We are a clearance company that inspects and disrupts suspect objects under contract, and we build our own field equipment. We need a light six-wheeled bomb disposal robot that two people can carry to the job; the operator's console is a separate project.

1. Quantity and cost: 40 robots a year, at no more than €15,000 each to build.
2. Transport: it stows in a space 850 mm long, 600 mm wide and 650 mm high. Mass is at most 50 kg without the disruptor.
3. Driving: at least 0.9 m/s, slopes of 25°, turning on the spot on dry concrete, and 45 mm of ground clearance.
4. Tool: it carries our 2 kg recoilless disruptor. The disruptor's rail is a 60° dovetail, 16 mm wide and 4 mm high. The mount must take a leftover kick of 70 N, backwards along the barrel, without damage.
5. Aiming: the disruptor can be aimed level with its mount anywhere from 200 to 850 mm above the ground. A close-up view along the barrel reaches 200 mm ahead of the front wheels.
6. Driving view: a second view, independent of the tool, from at least 300 mm up and to all sides.
7. Link: 500 m by radio over open ground, and 65 m by cable. The cable must stay clear of the wheels.
8. Firing: only by wire from our own exploder, never by radio.
9. Power: 24 V, to suit our chargers, for 1.2 hours of mixed work at a mean of 150 W.
10. Environment: outdoors from −20 to 40 °C, in rain and mud.
11. Safety: a stop button on the robot. With the power cut, it stays put on the slope and the tool doesn't sink.
12. Making: our workshop and regular suppliers cover casting, machining, moulding, sheet work, welding, gear cutting, heat treatment, printing, extrusion, electronics and painting.

---

**What the loads are**

I size the drive for 52 kg, the mass limit plus the disruptor.

- Slope: 52 × 9.81 × sin 25° = 216 N, plus about 23 N of rolling drag at 5% of the wheel load.
- Turning on the spot, with friction of 0.8 and evenly loaded wheels: the scrub moment is 0.8 × 510 N × ⅔ × 0.208 m = 57 N m. Over a 424 mm track and 90 mm wheel radius, that is 12 N m a side, or 13 with rolling drag.
- The arm carries 2 kg at full reach and takes 70 N of kick.

**Main choices**

| Question | Chosen | Rejected, and why |
|---|---|---|
| Wheel drive | One gearmotor a side, chains to the end axles | Six gearmotors: four more motors, brakes and bridges against the cost limit |
| Arm | Telescopic boom | Fixed boom: even if cut to the 200 mm of view asked for ahead of the wheels, it stows about 910 mm long. Folding arm: its elbow would hold 3.9 kg × 9.81 × 0.37 m = 14 N m and need a second large joint |
| Aiming | One pan and tilt head design, used twice | A smaller camera head: lighter, but a second set of milled parts at 40 a year |
| Battery | Two 12 V, 12 Ah sealed lead | Lithium: several kilograms lighter, but dearer, and the mass limit doesn't demand it; the cold does, see need 9 |
| Cable | Reel on the robot | Reel at the operator: the robot drags the cable round every corner |

**Six wheels from two motors**

Each motor gives 150 W at 3,500 rpm. Through 33:1 that is 106 rpm, or 1.0 m/s on 180 mm tyres, and about 12 N m rated with 25 N m peak. Two sides push with 2 × 12 / 0.09 = 267 N.

The motor stands 157 mm out of its gearhead, so two in line across the hull won't fit the 300 mm inside width. Right-angle gearheads lay them along the hull and leave 8 mm beside the rear battery, or 1.8 mm at the axle's end bolt. Each rides on its middle axle, and a slotted arm stops it turning but leaves it free to follow the axle.

The chains are 06B on 14 teeth. All 25 N m on one end axle pulls 25 / 0.0214 = 1.17 kN. A 58-link chain is 3.1 mm longer than the straight path, so an acetal shoe lifts the lower run, and shims take up wear. Driving forward, the front chain's lower run is the tight one, so its shoe can see 2 × 1,170 × sin 10.2° = 414 N.

The axle housings reach into the rims. The tyre's middle then lies only 8 mm outside the outer bearing's middle.

**Lifting 2 kg at full reach**

The wrist runs from 477 to 737 mm ahead of the shoulder. Tool and wrist need 3.9 × 9.81 × 0.737 = 28 N m; the boom adds about 7. With the head panned square, the tool hangs 108.5 mm further out and adds about 3, so the worst is about 38 N m. A size 20 strain wave gear of 100:1 is rated 40 N m here. A worm would cost less and lock itself, but 0.1° of play moves the wrist 1.3 mm. The gearmotor gives 1.2 N m at 252 rpm, so the arm turns at 15°/s. Its 1 N m output brake holds about 100 N m through the gear. A level shot from 850 mm up kicks the shoulder with 70 × 0.6 = 42 N m, which the brake holds. A steep upward shot at full reach can add 50 N m to the 38; the brake still holds these 88 N m, and the gear allows them as a rare shock.

An 8 mm dowel joins boom and 20 mm shaft. At 88 N m each shear plane carries 88 / 0.02 = 4.4 kN, or 88 MPa.

**A slide that stays where it stops**

The outer tube is 32 mm square, the inner 24 mm, both with 2 mm walls. At the root, 38 N m over 2,050 mm³ is 19 MPa, or 43 MPa at 88 N m, so guide play matters more than strength. Fully out, the guides' middles are 143 mm apart and their play alone lets the wrist sag about 2 mm. The aiming camera rides beyond the slide and sees the same sag.

A Tr10×2 screw has a 4° lead angle and locks itself. At 30% efficiency, 0.25 N m gives 2π × 0.25 × 0.3 / 0.002 = 236 N, against an estimated 80 N.

**One head, two jobs**

Each axis has a planetary gearmotor, a 22:30 spur pair and a worm on a 28-tooth wheel. The wrist gets 8 N m and the camera head 2 N m; only gearmotors, disc springs, clutch settings and current limits differ.

The kick acts 108.5 mm from the pan axis: 70 × 0.1085 = 7.6 N m. A cone clutch in the worm wheel slips at 10 N m (2.5 on the camera) and protects the teeth. With boom and barrel pointing straight up, the tool's weight adds about 2 N m, and the clutch may slip. The tooth force is then 10 / 0.0176 = 570 N; the worm's thrust bearing is rated 1.4 kN static. On the outer tilt bearing the kick makes 70 × 52 / 13 = 280 N.

The disruptor's rail goes in from the front, up to a 3 mm steel stop across the dovetail's rear end. A 25 N ball plunger alone would let the 70 N push it out, and a latch behind the rail would need the rail's length, which the brief doesn't give. The stop's two M4 screws share at most 70 × 12 / 4 = 210 N. A wing screw keeps the rail from sliding forward: 0.4 N m by hand presses with about 400 N, which at a friction of 0.1 on its tip and both flanks holds 120 N, against 20 N of weight.

The camera head stands on a riser 100 mm high, to see over boom and reel. It reaches about 290 mm from the shoulder's axis; with the boom drawn in, the tool holder comes no nearer to that axis than 477 − 159 = 318 mm.

**Materials and processes at 40 a year**

| Pieces | Material | Process, and what it asks |
|---|---|---|
| Hull, lid, shelves, chain guards | 5052-H32 sheet | Laser and brake; hull and lid TIG welded. Hull shell 4 mm with 5 mm inside bends; lid beads are welded strips, since no die pays |
| Torque arms, battery clamp, rail stop | S355 | Laser; clamp also bent |
| Pedestal, boom root, head housings, tool holder, camera riser | 6061-T6 | Milled; rounded pocket corners. Even 80 head housings a year don't repay a casting die |
| Rims, axle housings, output bushes, reel core | 6061-T6 | Turned, then drilled, milled or broached |
| Boom tubes | 6063-T6 | Stock tube, sawn and drilled |
| Axles, shoulder shaft, clutch hubs | C45 | Turned, then drilled; axle keyways milled |
| Head output shafts, lead screw | 303 stainless | Turned |
| Worms | 42CrMo4 | Turned; thread hardened and polished |
| Worm wheels; lead nut | Phosphor bronze | Hobbed and throated; milled and tapped |
| Guides, chain shoes, stop collar | Acetal | Milled or turned |
| Boards | FR4 | Etched and soldered |

Motors, strain wave set, bearings, chains, sprockets, tyres, cameras, radios, connectors and latches are bought.

**Cable that pays out behind**

Filled to 3.5 mm below the flanges' rims, the drum holds 830 cm³; 75 m of 3 mm tether needs 75,000 × 9 mm² = 675 cm³. A felt brake drags with 0.3 N m. The tether turns on a 12 mm radius into a sprung mast behind the wheels. Its 1 kN braid exceeds the robot's 555 N peak pull, which ends in three dead turns under a clamp, not in the plug.

**Wiring and firing**

The boom's main lead crosses the shoulder in a slack loop and follows the slide as a coil. From the deck's terminals on, the firing pair has its own screened leads. A relay keeps the tool's side cut off and shorted until the key is turned, the stop button is up and the operator arms it. The stop button opens the drives' contactor and the brakes' feed.

**Building and servicing it**

1. Press the nuts into the open shell, then weld and paint the hull.
2. Bolt in the bench-built axle units. End sprockets go in through 50 mm floor holes, middle ones through the hatch.
3. Fit chains, motors, shelves, boards and batteries.
4. Build the pedestal round the boom's root; add heads, reel and wheels.

Four latches free the lid. The charging socket lies under it, so the batteries gas into open air. The camera head slides out of its seat once its catch and plunger are released. The tether is changed with the drum shut.

**Check against the brief**

Still to go into the model that follows: the battery for the cold and a front catch for the disruptor's rail. Both hold up the release.

| Need | Verdict |
|---|---|
| 1 Cost | Not costed; parts and labour have to be priced before release. Served by two drive motors, lead batteries, the shared head and no dies; need 9 will use up the saving on batteries |
| 2 Stowing | Met: about 740 × 520 × 562 mm, boom level and drawn in |
| 2 Mass | Specified at 40 kg; the pieces add up to nearer 45. To be weighed |
| 3 Driving | Speed met, 1.0 m/s. Clearance met, 51 mm under the screw heads. Slope force met, 267 N against 239; grip and tipping to be tested. Turning needs about 13 N m a side, over the 12 N m rating but under the peak, so the motors' heating has to be worked out; to be tested |
| 4 Tool | 2 kg not shown: about 38 of the rated 40 N m at worst, on estimated masses. The finished arm has to be weighed, and a larger gear fitted if it passes 40. The rail's stop and the joints take the kick by calculation, at worst with a slip of the clutch; to be tested with the disruptor |
| 5 Aiming | Met: mount from 131 to 959 mm high; lens about 285 mm ahead of the wheels |
| 6 Driving view | Height met, 476 mm. It pans 170° each way, so the lens needs a field of over 20° to close the circle. The boom and reel hide part of the view, so the blind sectors have to be worked out and put to the buyer; to be tested. Without its riser, the lens would stand only 9 mm above the boom's motor cover with the boom at its lowest, and the cover would hide the ground beyond for metres. On the riser, still lower than the mast, it sees the ground from 476 × 302 / 165 = 870 mm away over the reel's far edge |
| 7 Link | Cable met, 75 m; its path past the wheels and the radio range to be tested |
| 8 Firing | Wiring met: no radio path feeds the firing pair. Pickup from the robot's own transmitters is still open; it must be measured against the igniter's no-fire current, which the buyer has to name |
| 9 Power | 7.5 Ah at 6.25 A. The batteries' 12 Ah is a 20-hour figure, and at this current they give roughly two thirds of it, so there is hardly any margin. To be tested in the warm; missed at −20 °C, where lead batteries lose much of their capacity. A lithium iron phosphate pack made for −20 °C must replace them, sized from its cells' capacity in that cold and for the wheel motors' peak of 2 × 17 = 34 A. It costs more, has to suit the chargers, and must refuse charge when its cells are too cold for it, usually below 0 °C. Its capacity, its place in the tray and the chargers' voltage are still to be worked out |
| 10 Weather | Shaft seals, O-rings, gaskets and a breather fitted; to be tested. Heat at 40 °C isn't shown: the shut hull's temperature has to be worked out from the losses inside |
| 11 Safety | Stop button fitted. The shoulder brake holds; wheel brakes, self-locking worms and lead screw to be tested, the worms and screw under vibration |

Weak spots, all still open:

- Only the wing screw's grip keeps the disruptor's rail from sliding forward, and kicks and rough ground may loosen it, so it has to be tightened before each run. A rail with a shoulder at its rear end couldn't go in from the front; the brief names none. The buyer must give the rail's length and shape, so that a catch can be added at its front end. Full recoil isn't allowed.
- The disruptor's length isn't in the brief. With the boom raised, its tail may reach a camera head that is turned toward the boom, or with the wrist panned even one that faces ahead, so the controller must keep the two apart, for a length that the buyer has yet to give; to be tried with the disruptor on.
- The camera head's middle stands 160 mm above a 5 mm plate, and each g from the side tilts it by about 0.2°. The picture on rough ground is to be tested; if it shakes too much, the plate must be thicker.
- The tool holder can meet the boom within the wrist's ranges. The heads have no stops, so the controller must prevent it, with firmware that isn't part of this design; otherwise a clutch slips.
- The worm is hardened only on its thread. Tooth contact pressure is estimated at 530 MPa if one tooth carries 8 N m. That has to be checked against the bronze's limit for the wrist's working hours, and wear needs testing.

design.py (build123d, millimetres) builds the pieces and their assembly, and ends with product, the parts list, where each made piece names the folder of its shop programs. Part 1 of 5:

FILE: design.py
"""Vezdekhod-TM3: six-wheeled bomb disposal robot with a telescopic boom, two aiming heads and a tether reel. Front is -y."""

import functools
from math import acos, asin, atan2, copysign, cos, degrees, hypot, pi, radians, sin, tan
from types import SimpleNamespace

from build123d import *


# ---------------------------------------------------------------- Sizes

# Hull and lid
HULL_X, NOSE_Y, TAIL_Y, BELLY_Z, DECK_Z = 154, -240, 260, 55, 138
HULL_T, HULL_R = 4, 5  # sheet and its inside bend radius
FLOOR_Z, INSIDE_X, CEILING_Z = BELLY_Z + HULL_T, HULL_X - HULL_T, DECK_Z - HULL_T
RECESS_X, RECESS_Y, NOSE_T, NOSE_R = 75, -190, 3, 4
LID_X, LID_Y, LID_HALF, LID_Z, LID_T, LID_R, SKIRT_H = 149, 3, 150, 162, 2, 10, 20
COAMING_IN, COAMING_H, HATCH, GASKET_T = 5, 20, (274, 284), 3  # under the lid
BEAD_X, BEAD_Y, BEAD_W, BEAD_T = 99, 95, 9, 1
LATCH_YS, LATCH_Z, LATCH_HOLES = (LID_Y - 108, LID_Y + 108), 112, (-6, 6)
KEEPER_T, KEEPER_W, KEEPER_RIVETS = 1.5, 15, (119, 131)
SKIRT_RIVETS = [(x, 6) for x in (-87, 0, 87)]
CATCH_Y, CATCH_Z, CATCH_HOLES = -218, 122, (-9, 9)

# Wheels and their drive
TYRE_D, TYRE_W, TRACK, AXLE_PITCH, LUGS, LUG_H = 180, 96, 424, 208, 28, 4.5
AXLE_Z = TYRE_D / 2
TYRE_MID = TRACK / 2 - HULL_X
RIM_D, WEB_Z, WEB_T, SEAT_D, KEY_W, KEYWAY_TO = 96, 66, 22, 16, 5, 10.3
KEY_FLOOR = SEAT_D / 2 - 3
AXLE_SPIGOT, AXLE_PCD, AXLE_FLANGE_T, AXLE_BEARINGS, SEAL_Z = 40, 52, 6, (-8, 45), 55
CHAIN_PITCH, SPROCKET_TEETH, SPROCKET_L, CHAIN_H = 9.525, 14, 15, 8.2  # 06B roller chain
SPROCKET_R = CHAIN_PITCH / 2 / sin(pi / SPROCKET_TEETH)
CHAIN_ZS = (AXLE_BEARINGS[0] - SPROCKET_L / 2, AXLE_BEARINGS[0] - 1.5 * SPROCKET_L)
CLIP_Z = AXLE_BEARINGS[0] - 2 * SPROCKET_L
CHAIN_ANGLE = 10.2  # 58 links are 3.1 longer than the straight way round: a shoe lifts the lower run by this angle
SHOE_R, SHOE_L, SHOE_W, SHOE_SLOPE, SHOE_SHIM, SHOE_HOLES = 36, 44, 14, 20, 2, [(0, -11), (0, 11)]
FLANGE_RING, RING_GROOVE_W, RING_GROOVE_H = (41, 1.5), 2, 1.15  # O-ring under each axle housing, squeezed by 23%
GEARHEAD_X, GEARHEAD_W, GEARHEAD_H = 84, 54, 58
GEARHEAD_SCREWS, TORQUE_T, ANCHOR_Y = [(y, z) for y in (-19, 19) for z in (-19, 19)], 4, -70
ANCHOR_X, ANCHOR_W, ANCHOR_PIN, ANCHOR_HOLES = 123, 14, 10, [(0, -11), (0, 11)]
ACCESS_X, ACCESS_D, SEAL_T, DECK_GASKET_T = 106, 50, 1, 0.8  # hand holes under the end axles; sealing washers; gaskets of 1, squeezed

# Inside the hull
BATTERY = (151, 98, 95)  # NP12-12 size, 97 over its terminals
BATTERY_YS, BATTERY_PLAY, TRAY_T, PAD_T, PAD_GAP = (-85, 45), 1.6, 4, 3, 2
GUARD, GUARD_T, TERMINALS = (28, 28), 1, [(64, -32), (64, 32)]
CHAIN_GUARD_T, CHAIN_GUARD_X, CHAIN_GUARD_Y, GUARD_FEET, GUARD_TOP = 3, 113.5, 104, [(102, -50), (102, 50)], [(131, -20), (131, 20)]
SHELF_Z, SHELF_T, PILLAR_AT, CLAMP_AT, CLAMP_T = AXLE_Z + GEARHEAD_H / 2 + 2, 4, (107, -93), (92, -30), 3
SHELF_TOP, BOARD_Z, BOARD_T, BOARD_INSET = SHELF_Z + SHELF_T, SHELF_Z + 8, 1.6, 4
DRIVER_BOARD, DRIVER_AT = (80, 120), (95, 78)
COOLER, COOLER_YS = (58, 16, 5), (-13, 46)  # gap pads under the bridges, squeezed by a fifth
CONTROL_BOARD, CONTROL_AT = (56, 78), (107, -93)
DRIVER_PLUGS = {"wheel motor": (0, 46), "supply": (0, 6), "arm": (0, -30), "wheel sensor": (23, -45), "bus": (-25, -45)}
CONTROL_PLUGS = {"supply": (-11, -16), "converter": (11, -16), "bus": (18, 17), "loom": (0, 30), "video": (22.5, -18)}
VIDEO_BOARD, VIDEO_AT, VIDEO_PLUGS = (80, 26), (95, 2), {"control": (-27, 0), "pictures": (26, 0)}
CONTACTOR_AT, FUSE_AT, UNIT_EARS = (109, -72), (109, -114), (-21, 21)
RADIO_Y, CONVERTER_Y, ARMING_Y, UNIT_FEET = 195, -162, 239, (-35, 35)
TRAY_SCREWS = [(x, BATTERY_YS[0]) for x in (-85, 85)] + [(0, 129)]
CHARGE_AT, BREATHER_AT = (109.5, -12), (28, 112)
TAIL_SOCKETS = {"shoulder": (-44, 100), "video": (-68, 100), "camera": (-92, 100), "firing": (58, 100)}

# Rear deck
STOP_AT, SOCKET_AT, SWITCH_AT, STRIP_AT, AERIAL_AT = (-127, 174), (-96, 176), (-134, 236), (-84, 246), (134, 238)
SOCKET_HOLES, STRIP_HOLES = [(x, y) for x in (-11, 11) for y in (-11, 11)], (-33, 33)
KEY_SWITCH_AT, POSTS, POST_PITCH = (74, 241), 6, 10
RATING_AT, SERIALS_AT, PLATE_T = (111, 209), [(103, 178), (105, 243)], 0.8
BASE_T, DOUBLER_T, BASE_SEAMS, SEAM_W, SEAM_H = 10, 12, (-42, 42), 1, 0.5
BASE_BOLTS, DOUBLER_BOLTS = [(-67, 206), (67, 206), (-14, 177), (-14, 229)], [(-67, 171), (67, 171)]

# Pedestal and shoulder
BOOM_X, SHOULDER_Y, SHOULDER_Z, BOOM_UP = 17, 268, 252, 12
BOOM_RANGE = (-14, 120)  # from level; at its lowest the boom clears the lid by 7
COLUMN_W, LUG_T, EAR_T = 42, 8, 9
COLUMN_LEFT, COLUMN_RIGHT, COLUMN_Z = BOOM_X - COLUMN_W / 2, BOOM_X + COLUMN_W / 2, DECK_Z + BASE_T
FOOT_SCREWS = [(BOOM_X + x, y) for x in (-11, 11) for y in (190, 226)]
CHEEK_SCREWS, CHEEK_DOWELS = [(212, 227), (229, 204)], [(226, 245), (206, 206)]
GEAR_FACE, GEAR_R, SPLINE_PCD, SPLINE_T, FLEX_PCD = -38, 36, 62, 7.5, 24  # size 20 strain wave set
SHAFT_FACE, MOTOR_FLANGE_T, MOTOR_PCD, SPLINE_D, SKIRT_D = -24, 9, 32, 70, 74
HUB_L, MOTOR_KEY = 14.2, (2, 10)  # the wave generator's hub and its DIN 6885 key
ENCODER_SCREWS, ENCODER_T = [(0, -20), (0, 20)], 5
SEAT_FLOOR, KEEP_PCD, SHAFT_FLAT = COLUMN_LEFT - 8, 41, 0.5
DECK_PLATE_T, MOTOR_PLUG = 5, 90
PLATE_Z = SHOULDER_Z + SKIRT_D / 2 + 0.5
PLATE_SCREWS, HANGER_AT = [(-11, 239), (-30, 239), (-21, 297)], (-77, 234)
VIDEO_AERIAL_AT = (0, -67)  # on the transmitter's back
JUNCTION_X, JUNCTION_Z, JUNCTION_W, JUNCTION_D, JUNCTION_SCREWS = -25, 272, 24, 14, [(-6, 0), (6, 0)]
JUNCTION_WALL, JUNCTION_MOUTH, JUNCTION_ROOF = 2, -34, -6
JUNCTION_LEADS = [(6, (-5.5, -7)), (6, (2, -7)), (2.5, (7.7, -7))]  # diameter and place: from the hull, to the camera head, to the shoulder's encoder
MARKED = [(7, (-140, 205, 269), (-104, 162, 234), 0.55), (5.5, (-171, 182, 244), (-124, 150, 218), 0.41),
          (8, (*SOCKET_AT, 218), (-50, 188, 254), 0.6)]  # the motor's lead, the transmitter's and the trunk: diameter, the run that bears a marker, and its place on it

# Boom, in its own frame: origin on the shoulder axis, the tube along -y
TUBE, TUBE_T, TUBE_R, TUBE_Z, TUBE_END, COLLAR_L, COLLAR_T = 32, 2, 5, 40, -422, 64, 1.3
BAND_L, BAND_GAP = 23, 0.6
INNER, INNER_R, SLEEVE_L, TUBE_PLAY = 24, 4, 30, 0.4  # raw tube strays by 0.25
WIPER_T, DRAIN_AT, PEG_SEAT, PEG_D, COLLAR_HOLES = 2, (9, 27.5), 9.4, 8, (40, 54)
ROOT_W, ROOT_FRONT, ROOT_BACK, SOCKET_FLOOR, BOX_W, BOX_LOW, BOX_TOP = 40, -27, 42, 13, 60, 60, 101
TUBE_PINS = (-18, 3)
BOX_COVER_T, BOX_COVER_INSET = 3, 4.5
STROKE_IN, STROKE_OUT, LEAD_D, LEAD = 45, 215, 10, 2  # Tr10x2
STOP_D, STOP_L, STOP_SEAT, STOP_PIN = 19, 12, 7, (3, 16)  # the stop collar on the lead screw's tip
INNER_BACK, INNER_END, TIP_SCREWS = SOCKET_FLOOR - STROKE_IN, -503, (-476, -492)
BOOM_TEETH, BOOM_PLATE_T, BOOM_COVER_L = 33, 3, 27  # module 1
MOTOR_Z = TUBE_Z + BOOM_TEETH
COVER_SCREWS = [(x * s, z) for x, z in ((15, 20), (17, 95)) for s in (-1, 1)]
ELBOW_AT, ELBOW_SCREWS = (-12, 73), [(-10, 4), (10, 4)]
ELBOW_OUTLINE, ELBOW_W, ELBOW_COVER_T, ELBOW_COVER_SCREWS = [(0, -11), (25, -11), (25, 9), (18, 16), (0, 16)], 30, 1.5, [(3.5, -7.5), (21.5, -7.5)]
WRIST_AT, WRIST_PAN = (36, -522), 3.5
WRIST_T, WRIST_TOP = INNER - 2 * TUBE_T - TUBE_PLAY, TUBE_Z + INNER / 2 - TUBE_T
TIE_Y, BOOT_AT, BOOT_TAIL, BOOT_L, BOOT_ANGLE = -183, (21.5, 42), 9, 72, 10
COIL_AT, COIL_R, COIL_TURNS, COIL_PITCH = (29, -212, 26), 9.5, 24, 8.5

# Aiming head, in its own frame: origin in the middle of the cover's face
HEAD_W, HEAD_H, HEAD_D, HEAD_R, HEAD_WALL, COVER_T, RIM_T, SCREW_NOTCH = 108, 75, 63, 18, 5, 10, 4, 2
HEAD_FLOOR, PLATE_Y, MOTOR_PLATE_T, GEAR_Y, GEAR_W = 55, 13, 2, 7.5, 5
AXIS_Y, WHEEL_IN, WHEEL_TEETH, WHEEL_W, WORM_MODULE, WORM_D, WORM_L = 35, 18.5, 28, 12, 1.25, 15, 22  # one start
SPUR_MODULE, PINION_TEETH, GEAR_TEETH = 0.8, 22, 30  # their centres keep the worm's crests 1 clear of the gearhead
SPUR_BACKLASH, WORM_BACKLASH = 0.12, 0.05
WORM_ANGLE = round(degrees(asin(WORM_MODULE / WORM_D)), 2)
WORM_LEAD = round(pi * WORM_MODULE / cos(radians(WORM_ANGLE)), 4)
WORM_CENTRES, SPUR_CENTRES = round((WORM_D + WHEEL_TEETH * WORM_LEAD / pi) / 2, 1), SPUR_MODULE * (PINION_TEETH + GEAR_TEETH) / 2
WHEEL_R, THROAT_W, THROAT_STOCK = WHEEL_TEETH * WORM_LEAD / 2 / pi, 10, 0.6  # the wheel's pitch radius; the width and thickness that its throat takes off a tooth
PAN_X, TILT_Z, INSPECTION_OFF = 9.5, -7, 18
WORMS = [(PAN_X + WORM_CENTRES, WHEEL_IN - HEAD_H / 2), (WHEEL_IN - HEAD_W / 2, TILT_Z + WORM_CENTRES)]
PINIONS, INSPECTION_PLUGS = [[(WORMS[0][0], WORMS[0][1] + d), (WORMS[1][0] + d, WORMS[1][1])] for d in (SPUR_CENTRES, INSPECTION_OFF)]
HEAD_SCREWS = [(x, z) for x in (-51, 51) for z in (-34.5, 34.5)] + [(13, 35), (-13, -35)]
PLATE_POSTS, MOTOR_HOLES, SENSOR_HOLES = [(22, 27), (-22, -27)], (-8.5, 8.5), (-3, 3)
MOTOR_D, MOTOR_RING_Y, MOTOR_GROOVE_D = 19, 60, 21.4  # the motors stand out of the back wall through O-rings, squeezed by a fifth
HEAD_MOTOR_SIZES = [(32, 69, 16), (25, 52, 0)]  # gearhead, length and tail cap: the wrist's, then the camera's
PINION_BORE, GEAR_SEAT, THRUST_Y, CAP_T, CAP_SCREWS = 4.04, 7, 57, 5, [(-13.5, 0), (13.5, 0)]
CAP_GAP = 0.5  # a thrust cap seats on its bearing and stands this far off the housing, on sealing compound
HARNESS_PLUG, CAMERA_PLUG, MOTOR_PLUGS = (10, -4), (-13, -15), [(21, 10.5), (-14.7, 1.6)]
SENSOR_PLUG, SENSOR_PLUG_HOLES, PLUG_ROOM_Y, NOTCH_W, MOTOR_PLUG_L = (7.5, 19), [(-7.5, 0), (7.5, 0)], 3, 4, 16
BUSH_D, BUSH_IN, BUSH_OUT, BUSH_FLANGE, BUSH_BLANK, BUSH_FLANGE_T, BUSH_PCD = 32, 11, 10, 40, 54, 4, 40
MATE_Z, MATE_PCD, MATE_GRIP, PILOT_D, MATE_DOWEL = 15.5, 19, 8, 10, 3
CONE, CLUTCH_THREAD, HUB_END = (24, 20), 16, -37.5  # the slip clutch in each worm wheel
CLUTCH_SPRINGS = [(1.25, 1.76), (0.8, 1.65)]  # thickness and fitted height: the wrist's, then the camera's
WHEEL_HIGH, WHEEL_LOW = WHEEL_W / 2 - WHEEL_IN, -WHEEL_W / 2 - WHEEL_IN
PIN_Z, SHAFT_END, SENSOR_Z = -33, -39, -43.5
RISER_H, RISER_FOOT, RISER_WEB = 100, 10, 12  # lifts the camera's view over the boom and the reel
CAMERA_SEAT, CAMERA_PAN, CAMERA_AT = (-141, 296, PLATE_Z + DECK_PLATE_T + RISER_H + MATE_GRIP), 17, (-6, 28)

# The camera head's seat, from under its pan axis on the riser's top
TONGUE_X, TONGUE_W, TONGUE_NOSE, SEAT_W, SEAT_FRONT, SEAT_H = 38, 20, -51, 36, -65, 16
SEAT_SCREWS = [(TONGUE_X + x, y) for x in (-14, 14) for y in (-56, -24)]
PLUNGER_AT, SEAT_CATCH_AT, BEAD_AT = (-8, 4.5), (TONGUE_X, -58.5, 6), (-47.5, 8.7)

# Tool link, from the tilt flange: the link lies toward -x
LINK_BOSS, LINK_TAIL, AIM_DOWN = 16, 84, 32
BAR_AT, BAR_L, BAR_W, BAR_H, BAR_BEVEL = (74, 4), 43, 30, 18, 5
DOVETAIL_W, DOVETAIL_H, DOVETAIL_ANGLE, BAR_DOWELS, THUMB_L = 16, 4, 60, [(-9.5, 0), (9.5, 0)], 20
RAIL_STOP_T, RAIL_STOP_SCREWS = 3, [(d - BAR_L / 2, -0.5) for d in (-8, 8)]  # across the dovetail's rear end
AIM_BOX, AIM_AT, AIM_WALL, ARM_SCREWS, AIM_CAMERA = (58, 57, 34), (-1, -51, 23), 4, [(11, -27), (25, -22)], (-41, -15)
BOX_SCREWS, BOX_COVER_SCREWS = [(-15, -17), (-15, -25)], [(-5, -52), (-53, -5)]
LAMP_AT, LAMP_SWITCH_AT, FIRING_AT, GROMMETS_AT = (-16, -19), (-9, -7), (-30, -10), [(-26, -7), (-29, -28)]

# Reel and mast
REEL_Y, REEL_Z, REEL_D, REEL_X, REEL_W, CORE_D, FLANGE_T, FLANGE_PCD = 279, 243, 136, 110, 81, 60, 3, 48
TRUNNION_AT, TRUNNION_D, POST_X, TRUNNION_PCD = (203, 173), 36, 55, 20
ARM_X, ARM_T, ARM_FRONT, ARM_BACK, ARM_H, ARM_SCREW_YS = 92, 12, 177, 402, 40, (189, 213)
SPINDLE_PCD, SLIP_RING_BORE, KNOB_R, KNOB_ANGLE = 40, 12.6, 42, -8
MAST_AT, MAST_L, FERRULE_L, MAST_LEAN, MAST_BLOCK_T, MAST_BORE = (149, 395), 220, 24, 7, 14, 5
BELL_R = 12  # the fairlead bends the tether at four of its diameters
TETHER_D, DEAD_Z, DEAD_W, ANCHOR_FLAT = 3, 20, 10, 23.5  # the groove in the drum for three dead turns, and the flat under their clamp
TETHER_CLAMP, TETHER_SCREWS, TETHER_PINCH = (6, 12, 28), [(0, DEAD_Z - 9), (0, DEAD_Z + 9)], 0.5
PLUG_R, PLUG_WALL_Z, PLUG_FLOOR, LEAD_NOTCH, DRIVE_GROMMET = 23, 66, 16.5, 4, 9  # the tether's plug, sunk in the drum
DRAG_PLUNGERS, DRAG_T, DRAG_GAP = [(0, -30), (0, 30)], 3, 0.8

# Fasteners: thread: pitch, clearance hole, cap head, key
THREADS = {2: (0.4, 2.4, 3.8, 1.5), 2.5: (0.45, 2.9, 4.5, 2), 3: (0.5, 3.4, 5.5, 2.5), 4: (0.7, 4.5, 7, 3), 5: (0.8, 5.5, 8.5, 4), 6: (1, 6.6, 10, 5),
           8: (1.25, 9, 13, 6)}
# Ball bearings: bore, outside, width, over the inner ring
BEARINGS = {"6003": (17, 35, 10, 22.8), "6804": (20, 32, 7, 23.8), "6001": (12, 28, 8, 17.1), "695": (5, 13, 4, 7.6), "608": (8, 22, 7, 12.5),
            "30/6": (6, 17, 9, 9.4)}
K5 = 0.005  # a shaft in a bearing's inner ring
PRESS = 0.02  # a bearing's outer ring in its aluminium seat, N7
LIGHT_PRESS = 0.015  # the same where the seat's wall is thin, M6
SLIDE = 0.01  # an outer ring that slides in its seat, H7

# ---------------------------------------------------------------- Features

CUT, KEEP = Mode.SUBTRACT, Mode.INTERSECT
X, Y, Z = Vector(1, 0, 0), Vector(0, 1, 0), Vector(0, 0, 1)
FEATURES, _open = {}, []


def piece(make):
    """Builds a piece once, and keeps its turned profile, bends, teeth, holes and threads in FEATURES."""

    @functools.cache
    @functools.wraps(make)
    def built(*sizes):
        _open.append(SimpleNamespace(holes=[], threads=[], plain=None, profile=None, fold=None, teeth=None))
        shape = make(*sizes)
        FEATURES[built] = _open.pop()
        return shape

    return built


def polar(r, angle, centre=(0, 0)):
    return centre[0] + r * cos(radians(angle)), centre[1] + r * sin(radians(angle))


def ring(pcd, count, start=45, centre=(0, 0)):
    return [polar(pcd / 2, start + 360 * k / count, centre) for k in range(count)]


def shifted(points, by):
    return [(p[0] + by[0], p[1] + by[1], *p[2:]) for p in points]


def both(points):
    """An outline from its right half."""
    return points + [(-p[0], *p[1:]) for p in reversed(points)]


def rect(w, h, r=0, centre=(0, 0)):
    return shifted([(w / 2, -h / 2, r), (w / 2, h / 2, r), (-w / 2, h / 2, r), (-w / 2, -h / 2, r)], centre)


def outline(points):
    """A face through corners (a, b) or (a, b, radius)."""
    corners, marks = [Vector(p[0], p[1]) for p in points], []
    for k, corner in enumerate(corners):
        r = points[k][2] if len(points[k]) > 2 else 0
        back, on = (corners[k - 1] - corner).normalized(), (corners[(k + 1) % len(corners)] - corner).normalized()
        half = acos(back.dot(on)) / 2
        marks.append([corner + back * (r / tan(half)), corner + (back + on).normalized() * (r / sin(half) - r), corner + on * (r / tan(half))] if r else [corner])
    edges = []
    for mark, following in zip(marks, marks[1:] + marks[:1]):
        if len(mark) == 3:
            edges.append(Edge.make_three_point_arc(*mark))
        if (following[0] - mark[-1]).length > 1e-6:
            edges.append(Edge.make_line(mark[-1], following[0]))
    return Face(Wire(edges))


def spot(axis, at, level):
    """The point at that level along the axis: at is (y, z) for X, (x, z) for Y and (x, y) for Z."""
    return Vector(level, *at) if axis.X else Vector(at[0], level, at[1]) if axis.Y else Vector(*at, level)


def slab(axis, points, low, high, mode=Mode.ADD):
    """Extrudes an outline along an axis."""
    plane = Plane.YZ.offset(low) if axis.X else Plane.XZ.offset(-low) if axis.Y else Plane.XY.offset(low)
    extrude(plane * outline(points), high - low, dir=axis, mode=mode)


def block(x0, x1, y0, y1, z0, z1, mode=Mode.ADD):
    with Locations((x0, y0, z0)):
        Box(x1 - x0, y1 - y0, z1 - z0, align=Align.MIN, mode=mode)


def rod(axis, centres, d, low, high, mode=Mode.ADD):
    with Locations(*[Plane(spot(axis, c, (low + high) / 2), z_dir=axis) for c in (centres if isinstance(centres, list) else [centres])]):
        Cylinder(d / 2, high - low, mode=mode)


def hexagon(across, low, high, mode=Mode.ADD, axis=Z, centre=(0, 0)):
    slab(axis, ring(across / cos(pi / 6), 6, 0, centre), low, high, mode)


def chamfered(points):
    """A profile with the corners (d, z, c) cut back by c."""
    out = []
    for k, p in enumerate(points):
        here = Vector(p[0] / 2, p[1])
        near = [Vector(q[0] / 2, q[1]) for q in (points[k - 1], points[(k + 1) % len(points)])]
        out += [here + (q - here).normalized() * p[2] for q in near] if len(p) > 2 else [here]
    return [(round(v.X, 4), round(v.Y, 4)) for v in out]


def turned(*points):
    """Revolves a profile of (diameter, z) or (diameter, z, chamfer) about Z."""
    _open[-1].profile = chamfered(points)
    revolve(Plane.XZ * outline(_open[-1].profile), Axis.Z)


def turned_round(*points):
    """Revolves a profile of (diameter, z) or (diameter, z, radius) about Z."""
    face = outline([(d / 2, *rest) for d, *rest in points])
    _open[-1].profile = [(round(v.X, 4), round(v.Y, 4)) for edge in face.outer_wire().order_edges()
                         for v in edge.positions([k / 24 for k in range(1 if edge.geom_type == GeomType.LINE else 24)])]
    revolve(Plane.XZ * face, Axis.Z)


def folded(axis, line, t, r, low, high):
    """Sheet of thickness t along a middle line, bent at its corners with the inside radius r."""
    _open[-1].fold = SimpleNamespace(axis=axis, line=line, t=t, r=r)
    ways = [(Vector(*b) - Vector(*a)).normalized() for a, b in zip(line, line[1:])]
    sides = []
    for side in (1, -1):
        sides.append([])
        for p, a, b in zip(line, ways[:1] + ways, ways + ways[-1:]):
            q, bend = Vector(*p) + Z.cross(a + b) * (side * t / 2 / (1 + a.dot(b))), a.cross(b).Z * side
            sides[-1].append((q.X, q.Y, 0 if abs(bend) < 1e-6 else r if bend > 0 else r + t))
    slab(axis, sides[0] + sides[1][::-1], low, high)


def holes(way, centres, level, d, depth, tap=0, fit=False, sink=0, counter=None, blind=False):
    """Holes from the face at that level, going that way.

    tap: the pitch; fit: reamed or bored, with a lead-in; sink: a countersink's diameter; counter: a counterbore's diameter and depth.
    """
    record, centres = _open[-1], centres if isinstance(centres, list) else [centres]
    record.plain = record.plain or BuildPart._get_context().part
    sink = sink or (d + 0.8 if fit else 0)
    mouth = [(counter[0], 0), (counter[0], counter[1]), (d, counter[1])] if counter else [(sink, 0), (d, (sink - d) / 2)] if sink else [(d, 0)]
    end = [(d, depth), (d - tap, depth), (d - tap, depth + 3 * tap), (0, depth + 3 * tap)] if tap and blind else [(d, depth), (0, depth)]
    cutter = Solid.revolve(Plane.XZ * outline(chamfered([(0, 0), *mouth, *end])), 360, Axis.Z)
    starts = [spot(way, c, level) for c in centres]
    with Locations(*[Plane(p, z_dir=way) for p in starts]):
        add(cutter, mode=CUT)
    for p in starts:
        record.holes.append(SimpleNamespace(at=p, way=way, d=d, depth=depth, tap=tap, fit=fit, sink=sink, counter=counter, blind=blind))
        if tap:
            thread(False, d, tap, p + way * (counter[1] if counter else 0), p + way * depth)


def tapped(way, centres, level, m, depth, blind=True):
    holes(way, centres, level, m, depth, tap=THREADS[m][0], blind=blind)


def clear(way, centres, level, m, depth, sunk=False, recess=0):
    """Clearance holes for a thread m: plain, countersunk, or with the head recessed."""
    holes(way, centres, level, THREADS[m][1], depth, sink=round(2.24 * m + 0.1, 1) if sunk else 0,
          counter=(THREADS[m][2] + (1 if m > 2.5 else 0.5), recess) if recess else None)


def thread(male, d, pitch, start, end):
    _open[-1].threads.append({"male": male, "d": d, "pitch": pitch, "from": list(Vector(start)), "to": list(Vector(end))})


def teeth(module, count, low, high, helix=0, backlash=SPUR_BACKLASH):
    """A toothed body with 20 degree involute teeth, one of them on +x at half height."""
    _open[-1].teeth = {"module": module, "teeth": count, "from": low, "to": high, "helix": helix, "backlash": backlash}
    pitch = module * count / 2 / cos(radians(helix))
    base, tip, root = pitch * cos(radians(20)), pitch + module, pitch - 1.25 * module
    involute = lambda r: tan(a := acos(min(base / r, 1))) - a
    half = lambda r: degrees(pi / 2 / count - backlash / 2 / pitch + involute(pitch) - involute(r))
    twist, radii, edges = degrees((high - low) * tan(radians(helix)) / pitch), (tip, pitch, root + 0.3 * module), []
    for k in range(count):
        mid = 360 * k / count - twist / 2
        rising, falling = [polar(r, mid - half(r)) for r in radii[::-1]], [polar(r, mid + half(r)) for r in radii]
        edges += [Edge.make_three_point_arc(*rising), Edge.make_line(rising[-1], falling[0]), Edge.make_three_point_arc(*falling),
                  Edge.make_three_point_arc(falling[-1], polar(root, mid + 180 / count), polar(radii[-1], mid + 360 / count - half(radii[-1])))]
    face = Plane.XY.offset(low) * Face(Wire(edges))
    if helix:
        add(Solid.extrude_linear_with_rotation(face, (0, 0, low), (0, 0, high - low), twist))
    else:
        extrude(face, high - low, dir=Z)


def keyway(low, high):
    """A DIN 6885 keyway for the 5 mm key, through a hub."""
    block(0, KEYWAY_TO, -KEY_W / 2, KEY_W / 2, low, high, CUT)


def key_outline(centre, length):
    return rect(KEY_W, length, KEY_W / 2, (0, centre))


# ---------------------------------------------------------------- Hull

AXLE_YS = (-AXLE_PITCH, 0, AXLE_PITCH)
SHOES_AT = [(s * (HULL_X + z), y + AXLE_PITCH / 2) for s in (-1, 1) for y, z in zip(AXLE_YS, CHAIN_ZS)]
SHOE_SCREWS = [p for at in SHOES_AT for p in shifted(SHOE_HOLES, at)]
ANCHOR_SCREWS = [p for s in (-1, 1) for p in shifted(ANCHOR_HOLES, (s * ANCHOR_X, ANCHOR_Y))]
GUARD_SCREWS, SHELF_SCREWS = [[(s * x, CHAIN_GUARD_Y + y) for s in (-1, 1) for x, y in places] for places in (GUARD_FEET, GUARD_TOP)]
ACCESS_HOLES = [(s * ACCESS_X, y) for s in (-1, 1) for y in AXLE_YS[::2]]
UNIT_SCREWS = [(x, y) for y in (RADIO_Y, CONVERTER_Y, ARMING_Y) for x in UNIT_FEET]
PILLARS = [(s * PILLAR_AT[0], PILLAR_AT[1]) for s in (-1, 1)]


def cut_recess(low, high):
    tip = RECESS_X + NOSE_R + NOSE_T + 1
    slab(Z, both([(tip, NOSE_Y - 9), (tip, NOSE_Y), (RECESS_X, NOSE_Y, NOSE_R + NOSE_T), (RECESS_X, RECESS_Y, NOSE_R)]), low, high, CUT)


def fit_under_deck():
    """Trims an end wall to the inside of the shell."""
    slab(Y, both([(INSIDE_X, 0), (INSIDE_X, CEILING_Z, HULL_R)]), NOSE_Y, TAIL_Y, KEEP)


def lid_outline(inset):
    return rect(2 * (LID_X - inset), 2 * (LID_HALF - inset), max(LID_R - inset, 2))


@piece
def make_hull_shell():
    with BuildPart() as p:
        folded(Y, both([(HULL_X - HULL_T / 2, BELLY_Z), (HULL_X - HULL_T / 2, DECK_Z - HULL_T / 2)]), HULL_T, HULL_R, NOSE_Y, TAIL_Y)
        cut_recess(CEILING_Z, DECK_Z)
        slab(Z, rect(*HATCH, 2, (0, LID_Y)), CEILING_Z, DECK_Z, CUT)
        rod(X, [(y, AXLE_Z) for y in AXLE_YS], AXLE_SPIGOT, -HULL_X, HULL_X, CUT)
        rod(X, [c for y in AXLE_YS for c in ring(AXLE_PCD, 4, 45, (y, AXLE_Z))], 6.4, -HULL_X, HULL_X, CUT)
        rod(Z, BASE_BOLTS + DOUBLER_BOLTS, 9, CEILING_Z, DECK_Z, CUT)
        rod(Z, SOCKET_AT, 19, CEILING_Z, DECK_Z, CUT)
        rod(Z, STRIP_AT, 8.5, CEILING_Z, DECK_Z, CUT)
        for s in (-1, 1):
            tapped(X * -s, [(y + d, LATCH_Z) for y in LATCH_YS for d in LATCH_HOLES], s * HULL_X, 3, HULL_T, False)
        tapped(-Z, shifted(SOCKET_HOLES, SOCKET_AT) + [(STRIP_AT[0] + d, STRIP_AT[1]) for d in STRIP_HOLES], DECK_Z, 3, HULL_T, False)
        holes(-Z, STOP_AT, DECK_Z, 16, HULL_T, tap=1)
        holes(-Z, KEY_SWITCH_AT, DECK_Z, 12, HULL_T, tap=1)
        holes(-Z, [SWITCH_AT, AERIAL_AT], DECK_Z, 8, HULL_T, tap=0.75)
    return p.part


@piece
def make_hull_floor():
    """Floor and rear wall"""
    with BuildPart() as p:
        low, back = BELLY_Z + HULL_T / 2, TAIL_Y - HULL_T / 2
        folded(X, [(NOSE_Y, low), (back, low), (back, CEILING_Z)], HULL_T, HULL_R, -INSIDE_X, INSIDE_X)
        fit_under_deck()
        cut_recess(BELLY_Z, FLOOR_Z)
        rod(Z, ANCHOR_SCREWS + SHOE_SCREWS, 6, BELLY_Z, FLOOR_Z, CUT)
        rod(Z, UNIT_SCREWS + PILLARS + GUARD_SCREWS, 4.8, BELLY_Z, FLOOR_Z, CUT)
        rod(Z, ACCESS_HOLES, ACCESS_D, BELLY_Z, FLOOR_Z, CUT)
        tapped(-Z, TRAY_SCREWS, FLOOR_Z, 4, HULL_T, False)
        holes(-Y, [BREATHER_AT, *TAIL_SOCKETS.values()], TAIL_Y, 12, HULL_T, tap=1)
    return p.part


@piece
def make_nose_wall():
    with BuildPart() as p:
        front, side, back = NOSE_Y + NOSE_T / 2, RECESS_X + NOSE_T / 2, RECESS_Y + NOSE_T / 2
        folded(Z, both([(INSIDE_X, front), (side, front), (side, back)]), NOSE_T, NOSE_R, FLOOR_Z, CEILING_Z)
        fit_under_deck()
        for s in (-1, 1):
            tapped(X * -s, [(CATCH_Y + d, CATCH_Z) for d in CATCH_HOLES], s * (RECESS_X + NOSE_T), 3, NOSE_T, False)
    return p.part


def half_band(inset, height):
    """One of two U-shaped strips that close round the hatch."""
    x, y = LID_X - inset - LID_T / 2, LID_HALF - inset - LID_T / 2
    folded(Z, both([(x, 0), (x, y)]), LID_T, LID_R - inset - LID_T, 0, height)


@piece
def make_coaming():
    with BuildPart() as p:
        half_band(COAMING_IN, COAMING_H)
    return p.part


@piece
def make_lid_skirt():
    """The inner heads of its rivets centre the lid on the coaming."""
    with BuildPart() as p:
        half_band(0, SKIRT_H)
        rod(Y, SKIRT_RIVETS, 3.1, LID_HALF - LID_T, LID_HALF, CUT)
    return p.part


RIVETS = [(s * x, y - LID_Y) for s in (-1, 1) for y in LATCH_YS for x in KEEPER_RIVETS]


@piece
def make_lid():
    with BuildPart() as p:
        slab(Z, lid_outline(0), -LID_T, 0)
        rod(Z, RIVETS, 3.1, -LID_T, 0, CUT)
    return p.part


@piece
def make_lid_bead():
    """The lid's crossed beads: a strip welded on, since no die pays at this number"""
    with BuildPart() as p:
        with BuildSketch():
            for s in (-1, 1):
                RectangleRounded(2 * Vector(BEAD_X, BEAD_Y).length, BEAD_W, 1, rotation=s * degrees(atan2(BEAD_Y, BEAD_X)))
        extrude(amount=BEAD_T)
    return p.part


@piece
def make_lid_gasket():
    with BuildPart() as p:
        slab(Z, lid_outline(LID_T + 0.5), 0, GASKET_T)
        slab(Z, lid_outline(COAMING_IN + 4), 0, GASKET_T, CUT)
    return p.part


@piece
def make_keeper():
    """x is measured from the lid's middle; the latch's bail drops behind the upturned end."""
    with BuildPart() as p:
        start, hook = KEEPER_RIVETS[0] - 7, LID_X + 3.6
        folded(Y, [(start, KEEPER_T / 2), (hook, KEEPER_T / 2), (hook, 9)], KEEPER_T, KEEPER_T, -KEEPER_W / 2, KEEPER_W / 2)
        slab(Z, [(start, -KEEPER_W / 2, 4), (hook + 9, -KEEPER_W / 2), (hook + 9, KEEPER_W / 2), (start, KEEPER_W / 2, 4)], 0, 9, KEEP)
        rod(Z, [(x, 0) for x in KEEPER_RIVETS], 3.1, 0, KEEPER_T, CUT)
    return p.part


@piece
def make_latch():
    """Origin on the hull's side, between the screws. Drawn shut and as one piece"""
    with BuildPart() as p:
        top, bail = LID_Z + KEEPER_T + 1.75 - LATCH_Z, LID_X + 1 - HULL_X
        slab(X, rect(22, 27, 3, (0, 8.5)), 0, 2)
        for s in (-1, 1):
            slab(Y, [(0, 7), (9, 7), (17, 16, 4), (17, 27, 4), (7, 27), (0, 18)], s * 7 - 1, s * 7 + 1)
        slab(Y, [(13, 24), (15.5, 24), (15.5, 8), (18, 5), (16, 4), (13, 7)], -6, 6)
        rod(Y, (12, 22), 6, -13, 13)
        with BuildLine() as wire:
            FilletPolyline((12, -10.5, 22), (bail, -10.5, top), (bail, 10.5, top), (12, 10.5, 22), radius=2.5)
        with BuildSketch(Plane(wire.line @ 0, z_dir=wire.line % 0)):
            Circle(1.75)
        sweep()
        rod(X, [(d, 0) for d in LATCH_HOLES], 3.4, 0, 2, CUT)
    return p.part


@piece
def make_nose_catch():
    """Holds an attachment in the nose recess, when one is fitted. Drawn as one piece"""
    with BuildPart() as p:
        slab(X, rect(38, 18, 3), 0, 2)
        slab(Y, [(2, 4), (7, 4), (7, 9, 1.5), (2, 9)], -18, 18)
        rod(X, (0, 6), 3.5, 7, 11)
        rod(X, [(d, 0) for d in CATCH_HOLES], 3.4, 0, 2, CUT)
    return p.part


@piece
def make_deck_doubler():
    """Takes the pedestal's bolts under the rear deck"""
    with BuildPart() as p:
        slab(Z, both([(80, 158, 6), (80, 222, 6), (40, 222, 6), (30, 242, 6)]), -DOUBLER_T, 0)
        tapped(-Z, BASE_BOLTS + DOUBLER_BOLTS, 0, 8, DOUBLER_T, False)
    return p.part


@piece
def make_rating_plate():
    with BuildPart() as p:
        slab(Z, rect(64, 37, 1.5), 0, PLATE_T)
    return p.part


@piece
def make_serial_plate():
    with BuildPart() as p:
        slab(Z, rect(42, 20, 1.5), 0, PLATE_T)
    return p.part


# ---------------------------------------------------------------- Wheels: z runs outward from the hull's side

WHEEL_KEY, SPROCKET_KEY, DRIVE_KEY = (WEB_Z + WEB_T / 2, 16), (CLIP_Z + SPROCKET_L, 25), (GEARHEAD_X - HULL_X + 5, 25)
AXLE_D, DRIVE_FACE = SEAT_D - 0.02, GEARHEAD_X + GEARHEAD_W / 2 - HULL_X
DRIVE_END = DRIVE_FACE - GEARHEAD_W - 0.2


@piece
def make_tyre():
    """Its foam insert counts in its mass and isn't drawn"""
    with BuildPart() as p:
        r, w, bead = TYRE_D / 2, TYRE_W / 2, RIM_D / 2
        crown = [(0, r), (14, r - 0.4), (28, r - 1.8), (41, r - 4.6), (48, r - 9)]
        with BuildSketch(Plane.XZ):
            with BuildLine():
                for inset in (0, 6):
                    foot, shoulder = (bead, w - 4 - inset), (r - LUG_H - 5 - inset, w - 9 - inset / 2)
                    if inset:
                        ThreePointArc(shoulder, (r - LUG_H - inset, 0), (shoulder[0], -shoulder[1]))
                    else:
                        Polyline((r - LUG_H, -0.7), (r - 1.5, -0.7), (r - 1.5, 0.7), (r - LUG_H, 0.7))
                        for s in (-1, 1):
                            TangentArc((r - LUG_H, 0.7 * s), (shoulder[0], s * shoulder[1]), tangent=(0, s))
                    for s in (-1, 1):
                        ThreePointArc((foot[0], s * foot[1]), (bead + 18, s * (w - inset)), (shoulder[0], s * shoulder[1]))
                for s in (-1, 1):
                    Line((bead, s * (w - 4)), (bead, s * (w - 10)))
            make_face()
        revolve(axis=Axis.Z)
        lugs = []
        for s in (-1, 1):
            sections = []
            for z, top in crown:
                back, z, low = 0.24 * z + (90 / LUGS) * s, max(z, 0.3) * s, top - LUG_H - (2 if z < 45 else 5)
                sections.append(Wire.make_polygon([(*polar(q, back + a), z) for q, a in ((low, -5), (top, -3.9), (top, 3.9), (low, 5))]))
            pits = [Solid.make_cylinder(0.8, 3, Plane((*polar(top - 1, angle), z * s), z_dir=(*polar(1, angle), 0)))
                    for z, top in ((21, r - 1.1), (37, r - 3.7)) for angle in [0.24 * z + (90 / LUGS) * s]]
            lugs.append(Solid.make_loft(sections, ruled=True) - pits)
        with PolarLocations(0, LUGS):
            add(lugs)
    return p.part


@piece
def make_rim():
    with BuildPart() as p:
        inner, outer, web = TYRE_MID - TYRE_W / 2 + 4, TYRE_MID + TYRE_W / 2 - 4, WEB_Z + WEB_T
        turned((SEAT_D, WEB_Z, 0.5), (RIM_D - 8, WEB_Z), (RIM_D - 8, inner, 0.5), (RIM_D, inner, 1), (RIM_D, outer), (RIM_D + 6, outer, 0.5), (RIM_D + 6, outer + 3, 0.5),
               (RIM_D - 8, outer + 3, 1), (RIM_D - 8, web), (SEAT_D, web, 0.5))
        keyway(WEB_Z, web)
        holes(-Z, ring(58, 5, 36), web, 16, WEB_T)
    return p.part


@piece
def make_axle_housing():
    """Seats for two 6003 bearings and a 22 x 35 x 7 lip seal"""
    with BuildPart() as p:
        (_, outside, width, _), (inner, outer), end = BEARINGS["6003"], AXLE_BEARINGS, SEAL_Z + 8
        seat = outside - PRESS
        turned((seat, inner + 0.5, 0.5), (AXLE_SPIGOT - 0.2, inner + 0.5, 0.5), (AXLE_SPIGOT - 0.2, 0), (62, 0, 0.5), (62, AXLE_FLANGE_T, 0.5), (41, AXLE_FLANGE_T),
               (41, end, 0.5), (seat, end, 0.5), (seat, outer), (31, outer), (31, inner + width), (seat, inner + width))
        with BuildSketch():
            Circle(FLANGE_RING[0] / 2 + RING_GROOVE_W)
            Circle(FLANGE_RING[0] / 2, mode=CUT)
        extrude(amount=RING_GROOVE_H, mode=CUT)
        clear(-Z, ring(AXLE_PCD, 4), AXLE_FLANGE_T, 5, AXLE_FLANGE_T)
    return p.part


def axle(inner_end, keys, groove=()):
    seat, end = AXLE_D, WEB_Z + WEB_T - 0.5
    turned((0, inner_end), (seat, inner_end, 0.8), *groove, (seat, AXLE_BEARINGS[0]),
           (17 + K5, AXLE_BEARINGS[0] + 1), (17 + K5, SEAL_Z), (22, SEAL_Z, 0.4), (22, WEB_Z, 0.4), (seat, WEB_Z), (seat, end, 0.8), (0, end))
    for key in keys:
        slab(X, key_outline(*key), KEY_FLOOR, SEAT_D, CUT)
    tapped(-Z, (0, 0), end, 6, 17)


@piece
def make_end_axle():
    with BuildPart() as p:
        axle(CLIP_Z - 4.5, (WHEEL_KEY, SPROCKET_KEY), [(AXLE_D, CLIP_Z - 1.35), (12, CLIP_Z - 1.35), (12, CLIP_Z), (AXLE_D, CLIP_Z)])
    return p.part


@piece
def make_middle_axle():
    """Runs on without a groove through the gearmotor's hollow output, and carries the gearmotor"""
    with BuildPart() as p:
        axle(DRIVE_END, (WHEEL_KEY, SPROCKET_KEY, DRIVE_KEY))
        tapped(Z, (0, 0), DRIVE_END, 6, 17)
    return p.part


@piece
def make_key(length):
    with BuildPart() as p:
        slab(X, key_outline(0, length), KEY_FLOOR, KEY_FLOOR + KEY_W)
    return p.part


@piece
def make_sprocket():
    with BuildPart() as p:
        rod(Z, (0, 0), 2 * SPROCKET_R + 4.5, -2.65, 2.65)
        gap = Solid.extrude(Plane.XY.offset(-3) * outline([(SPROCKET_R - 9.6, 0, 3.2), (SPROCKET_R + 3.5, -4.6), (SPROCKET_R + 3.5, 4.6)]), Z * 6)
        with PolarLocations(0, SPROCKET_TEETH):
            add(gap, mode=CUT)
        rod(Z, (0, 0), 26, -SPROCKET_L / 2, SPROCKET_L / 2)
        rod(Z, (0, 0), SEAT_D, -SPROCKET_L, SPROCKET_L, CUT)
        keyway(-SPROCKET_L, SPROCKET_L)
    return p.part


def keyed_spacer(low, high):
    turned((SEAT_D, low, 0.3), (26, low, 0.3), (26, high, 0.3), (SEAT_D, high, 0.3))
    keyway(low, high)


@piece
def make_sprocket_spacer():
    with BuildPart() as p:
        keyed_spacer(-SPROCKET_L / 2, SPROCKET_L / 2)
    return p.part


@piece
def make_drive_spacer():
    """Between the sprockets and the gearmotor"""
    with BuildPart() as p:
        keyed_spacer(0, CLIP_Z - DRIVE_FACE)
    return p.part


def lower_run(r, y):
    """How far below the axles a chain's lower run lies at y, on the line that leaves the sprocket at the radius r."""
    return (r - min(y, AXLE_PITCH - y) * sin(radians(CHAIN_ANGLE))) / cos(radians(CHAIN_ANGLE))


@piece
def make_chain():
    """From an axle at the origin to one at +y, with +x down. Its plates are drawn as two bands, with rollers on the runs only"""
    with BuildPart() as p:
        for low, high in ((-5.3, -2.9), (2.9, 5.3)):
            for r, over_shoe, mode in ((SPROCKET_R + CHAIN_H / 2, SHOE_R, Mode.ADD), (SPROCKET_R - CHAIN_H / 2, SHOE_R + CHAIN_H, CUT)):
                knee, middle, far = lower_run(r, -r), AXLE_PITCH / 2, AXLE_PITCH + r
                slab(Z, [(-r, -r, r), (knee, -r, r), (lower_run(r, middle), middle, over_shoe), (knee, far, r), (-r, far, r)], low, high, mode)
        ys = [AXLE_PITCH / 2 + (k + 0.5) * CHAIN_PITCH for k in range(-8, 8)]
        rod(Z, [(x, y) for y in ys for x in (-SPROCKET_R, lower_run(SPROCKET_R, y))], 6.35, -2.9, 2.9)
    return p.part


@piece
def make_chain_shoe():
    """Stands on the floor under the chain's lower run; one more shim takes up 0.7 of slack"""
    with BuildPart() as p:
        sag = lambda angle: SHOE_R * (1 / cos(radians(angle)) - 1)
        crown = AXLE_Z - lower_run(SPROCKET_R + CHAIN_H / 2, AXLE_PITCH / 2) - sag(CHAIN_ANGLE) - FLOOR_Z - SHOE_SHIM
        apex, end = crown + sag(SHOE_SLOPE), SHOE_L / 2
        low = apex - end * tan(radians(SHOE_SLOPE))
        slab(X, [(-end, 0), (end, 0), (end, low, 3), (0, apex, SHOE_R), (-end, low, 3)], -SHOE_W / 2, SHOE_W / 2)
        tapped(Z, SHOE_HOLES, 0, 5, 11.5)
    return p.part


@piece
def make_shoe_shim():
    with BuildPart() as p:
        slab(Z, rect(SHOE_W, SHOE_L, 2), 0, SHOE_SHIM)
        rod(Z, SHOE_HOLES, 6, 0, SHOE_SHIM, CUT)
    return p.part

@piece
def make_drive_gearmotor():
    with BuildPart() as p:
        h = GEARHEAD_H / 2
        slab(X, rect(GEARHEAD_H, GEARHEAD_H, 3), -GEARHEAD_W / 2, GEARHEAD_W / 2)
        for d, start, end in ((52, h, 72), (50, 72, 152), (46, 152, 186)):
            rod(Y, (0, 0), d, start, end)
        rod(X, (0, 0), 28.2, -GEARHEAD_W, GEARHEAD_W, CUT)
        for s in (-1, 1):
            tapped(X * -s, GEARHEAD_SCREWS, s * GEARHEAD_W / 2, 5, 10)
    return p.part


@piece
def make_drive_output():
    with BuildPart() as p:
        turned((SEAT_D, -GEARHEAD_W / 2, 0.5), (28, -GEARHEAD_W / 2), (28, GEARHEAD_W / 2), (SEAT_D, GEARHEAD_W / 2, 0.5))
        keyway(-GEARHEAD_W, GEARHEAD_W)
    return p.part


@piece
def make_torque_arm():
    """The gearmotor rides on its axle; this arm only keeps it from turning, and its slot is free on the pin every other way"""
    with BuildPart() as p:
        slab(X, [(27, 27, 6), (-27, 27, 10), (ANCHOR_Y - 13, 11, 8), (ANCHOR_Y - 13, -11, 8), (-27, -27, 10), (27, -27, 6)], 0, TORQUE_T)
        rod(X, (0, 0), 31, 0, TORQUE_T, CUT)
        slab(X, rect(ANCHOR_PIN + 4, ANCHOR_PIN + 0.2, ANCHOR_PIN / 2, (ANCHOR_Y, 0)), 0, TORQUE_T, CUT)
        clear(-X, GEARHEAD_SCREWS, TORQUE_T, 5, TORQUE_T, sunk=True)
    return p.part


@piece
def make_anchor():
    """Stands on the floor and holds the torque arm's pin"""
    with BuildPart() as p:
        height = AXLE_Z - FLOOR_Z
        slab(X, both([(17, 0), (17, 16, 10), (10, height + 11, 8)]), -ANCHOR_W / 2, ANCHOR_W / 2)
        holes(-X, (0, height), ANCHOR_W / 2, ANCHOR_PIN - 0.03, ANCHOR_W, fit=True)
        tapped(Z, ANCHOR_HOLES, 0, 5, 12.5)
    return p.part


@piece
def make_chain_guard():
    """Walls in and roofs the rear chain; the shelf and the loom lie on it. Turned round, it is the left one"""
    with BuildPart() as p:
        t, eaves = CHAIN_GUARD_T, INSIDE_X - 1
        folded(Y, [(95, FLOOR_Z + t / 2), (CHAIN_GUARD_X, FLOOR_Z + t / 2), (CHAIN_GUARD_X, SHELF_Z - t / 2), (eaves, SHELF_Z - t / 2)], t, t, -68, 68)
        slab(Z, rect(28, 280, 3, (eaves - 14, 0)), SHELF_Z - t, SHELF_Z)
        tapped(Z, GUARD_FEET, FLOOR_Z, 4, t, False)
        tapped(-Z, GUARD_TOP, SHELF_Z, 4, t, False)
    return p.part


# ---------------------------------------------------------------- Electrics in the hull


def board_holes(size):
    return [(x * (size[0] / 2 - BOARD_INSET), y * (size[1] / 2 - BOARD_INSET)) for x in (-1, 1) for y in (-1, 1)]


UNIT_HOLES = [(at[0] + d, at[1]) for at in (CONTACTOR_AT, FUSE_AT) for d in UNIT_EARS] + [(CHARGE_AT[0], CHARGE_AT[1] + d) for d in UNIT_EARS]


@piece
def make_shelf():
    """The right shelf; turned over, it is the left one."""
    with BuildPart() as p:
        slab(Z, [(77.5, -134, 3), (136.5, -134, 3), (136.5, 141, 3), (53, 141, 3), (53, -32, 3), (77.5, -32, 3)], -SHELF_T / 2, SHELF_T / 2)
        rod(Z, [PILLAR_AT, *SHELF_SCREWS[2:]], 4.5, -SHELF_T, SHELF_T, CUT)
        for size, at in ((DRIVER_BOARD, DRIVER_AT), (CONTROL_BOARD, CONTROL_AT), (VIDEO_BOARD, VIDEO_AT)):
            rod(Z, shifted(board_holes(size), at), 4.2, -SHELF_T, SHELF_T, CUT)
        tapped(-Z, UNIT_HOLES + [CLAMP_AT], SHELF_T / 2, 4, SHELF_T, False)
    return p.part


@piece
def make_battery_tray():
    with BuildPart() as p:
        slab(Z, both([(94, -143, 4), (94, -30, 3), (55, -30, 1.5), (55, 138, 4)]), 0, TRAY_T)
        slab(Z, rect(BATTERY[0] + BATTERY_PLAY, BATTERY[1] + BATTERY_PLAY, 2, (0, BATTERY_YS[0])), 0, TRAY_T, CUT)
        slab(Z, rect(BATTERY[1] + BATTERY_PLAY, BATTERY[0] + BATTERY_PLAY, 2, (0, BATTERY_YS[1])), 0, TRAY_T, CUT)
        rod(Z, TRAY_SCREWS, 4.5, 0, TRAY_T, CUT)
    return p.part


CLAMP_SPINE = rect(30, 210, 6, (0, -10))


@piece
def make_battery_clamp():
    with BuildPart() as p:
        low, high, leg, end = SHELF_TOP + CLAMP_T / 2, FLOOR_Z + BATTERY[2] + PAD_GAP + CLAMP_T / 2, BATTERY[0] / 2 + 4.5, CLAMP_AT[0] + 9
        folded(Y, both([(end, low), (leg, low), (leg, high)]), CLAMP_T, CLAMP_T, CLAMP_AT[1] - 15, CLAMP_AT[1] + 15)
        slab(Z, CLAMP_SPINE, high - CLAMP_T / 2, high + CLAMP_T / 2)
        rod(Z, [(s * CLAMP_AT[0], CLAMP_AT[1]) for s in (-1, 1)], 4.8, SHELF_TOP, SHELF_TOP + CLAMP_T, CUT)
    return p.part


@piece
def make_battery_pad():
    """Foam under the clamp, squeezed by a third."""
    with BuildPart() as p:
        slab(Z, CLAMP_SPINE, -PAD_T, 0)
    return p.part


@piece
def make_terminal_guard():
    """Keeps a dented lid off a battery's terminal; there is one over each, whichever way round the lid lies."""
    with BuildPart() as p:
        slab(Z, rect(*GUARD, 4), -GUARD_T, 0)
    return p.part


@piece
def make_gap_pad():
    """Leads a bridge's heat into the shelf, and by the gearhead into the hull."""
    with BuildPart() as p:
        slab(Z, rect(*COOLER[:2]), 0, COOLER[2])
    return p.part


@piece
def make_battery():
    with BuildPart() as p:
        slab(Z, rect(*BATTERY[:2], 3), 0, BATTERY[2])
        for x, y in TERMINALS:
            block(x - 6, x + 6, y - 3.2, y + 3.2, BATTERY[2], BATTERY[2] + 2)
    return p.part


def bare_board(size):
    slab(Z, rect(*size, 2), 0, BOARD_T)
    rod(Z, board_holes(size), 3.2, 0, BOARD_T, CUT)


@piece
def make_driver_board():
    with BuildPart() as p:
        bare_board(DRIVER_BOARD)
    return p.part


@piece
def make_control_board():
    with BuildPart() as p:
        bare_board(CONTROL_BOARD)
    return p.part


@piece
def make_video_board():
    with BuildPart() as p:
        bare_board(VIDEO_BOARD)
    return p.part


@piece
def make_eared_unit(depth, height):
    """Contactor or fuse holder, with two fixing ears."""
    with BuildPart() as p:
        slab(Z, rect(52, 12, 4), 0, 3)
        slab(Z, rect(30, depth, 2), 0, height)
        rod(Z, [(d, 0) for d in UNIT_EARS], 4.5, 0, 3, CUT)
    return p.part


@piece
def make_boxed_unit(depth, height):
    """Radio modem, converter or arming relay, screwed from below."""
    with BuildPart() as p:
        slab(Z, rect(90, depth, 3), 0, height)
        for k in range(-3, 4):
            block(11 * k - 3, 11 * k + 3, -depth, depth, height - 3, height, CUT)
        tapped(Z, [(d, 0) for d in UNIT_FEET], 0, 4, 8)
    return p.part


@piece
def make_pillar():
    with BuildPart() as p:
        hexagon(8, 0, SHELF_Z - FLOOR_Z)
        tapped(Z, (0, 0), 0, 4, 10)
        tapped(-Z, (0, 0), SHELF_Z - FLOOR_Z, 4, 10)
    return p.part


# ---------------------------------------------------------------- Fittings: the panel's face is z = 0; those with a thread have a seal under their shoulder


def panel_thread(d, pitch, length):
    rod(Z, (0, 0), d, -length, 0)
    thread(True, d, pitch, (0, 0, 0), (0, 0, -length))


@piece
def make_stop_body():
    with BuildPart() as p:
        slab(Z, rect(24, 24, 3), 0, 2)
        turned((0, 2), (18, 2), (18, 16, 1), (13, 16), (13, 14), (0, 14))
        panel_thread(16, 1, 14)
    return p.part


@piece
def make_stop_button():
    """Drawn released and fixed to its body"""
    with BuildPart() as p:
        turned((0, 14), (12.6, 14), (12.6, 19, 1.5), (0, 19))
    return p.part


@piece
def make_main_switch():
    """Drawn as one piece"""
    with BuildPart() as p:
        hexagon(12, 0, 3)
        turned((0, 3), (8, 3), (8, 8), (3, 8), (4.5, 20, 1), (0, 20))
        panel_thread(8, 0.75, 14)
    return p.part


@piece
def make_key_switch():
    """Drawn safe, with its key out, and as one piece"""
    with BuildPart() as p:
        turned((0, 0), (17, 0), (17, 5, 1), (0, 5))
        block(-4, 4, -0.6, 0.6, 1, 5, CUT)
        panel_thread(12, 1, 24)
    return p.part


@piece
def make_aerial_base():
    with BuildPart() as p:
        hexagon(11, 0, 3)
        rod(Z, (0, 0), 10, 3, 10)
        panel_thread(8, 0.75, 10)
    return p.part


@piece
def make_aerial():
    with BuildPart() as p:
        turned((0, 10), (10, 10), (10, 26), (6, 32), (6, 40, 1.5), (0, 40))
    return p.part


@piece
def make_deck_connector():
    with BuildPart() as p:
        slab(Z, rect(30, 30, 3), 0, 2)
        turned((0, -12), (18, -12), (18, 2), (22, 2), (22, 9), (25, 9, 0.6), (25, 20, 0.6), (20, 20), (20, 27), (13, 32), (13, 38), (0, 38))
        rod(Z, SOCKET_HOLES, 3.4, 0, 2, CUT)
    return p.part


@piece
def make_terminal_strip():
    with BuildPart() as p:
        slab(Z, rect(76, 14, 3), 0, 4)
        posts = [((k - (POSTS - 1) / 2) * POST_PITCH, 0) for k in range(POSTS)]
        rod(Z, posts, 9, 4, 12)
        rod(Z, posts, 4, 12, 14)
        rod(Z, (0, 0), 8, -6, 0)  # potted bush for the leads through the deck
        rod(Z, [(d, 0) for d in STRIP_HOLES], 3.4, 0, 4, CUT)
    return p.part


@piece
def make_connector_gasket():
    with BuildPart() as p:
        slab(Z, rect(30, 30, 3), -0.5, 0.5)
        rod(Z, (0, 0), 19, -1, 1, CUT)
        rod(Z, SOCKET_HOLES, 3.2, -1, 1, CUT)
    return p.part


@piece
def make_strip_gasket():
    with BuildPart() as p:
        slab(Z, rect(76, 14, 3), -0.5, 0.5)
        rod(Z, (0, 0), 8.2, -1, 1, CUT)
        rod(Z, [(d, 0) for d in STRIP_HOLES], 3.2, -1, 1, CUT)
    return p.part
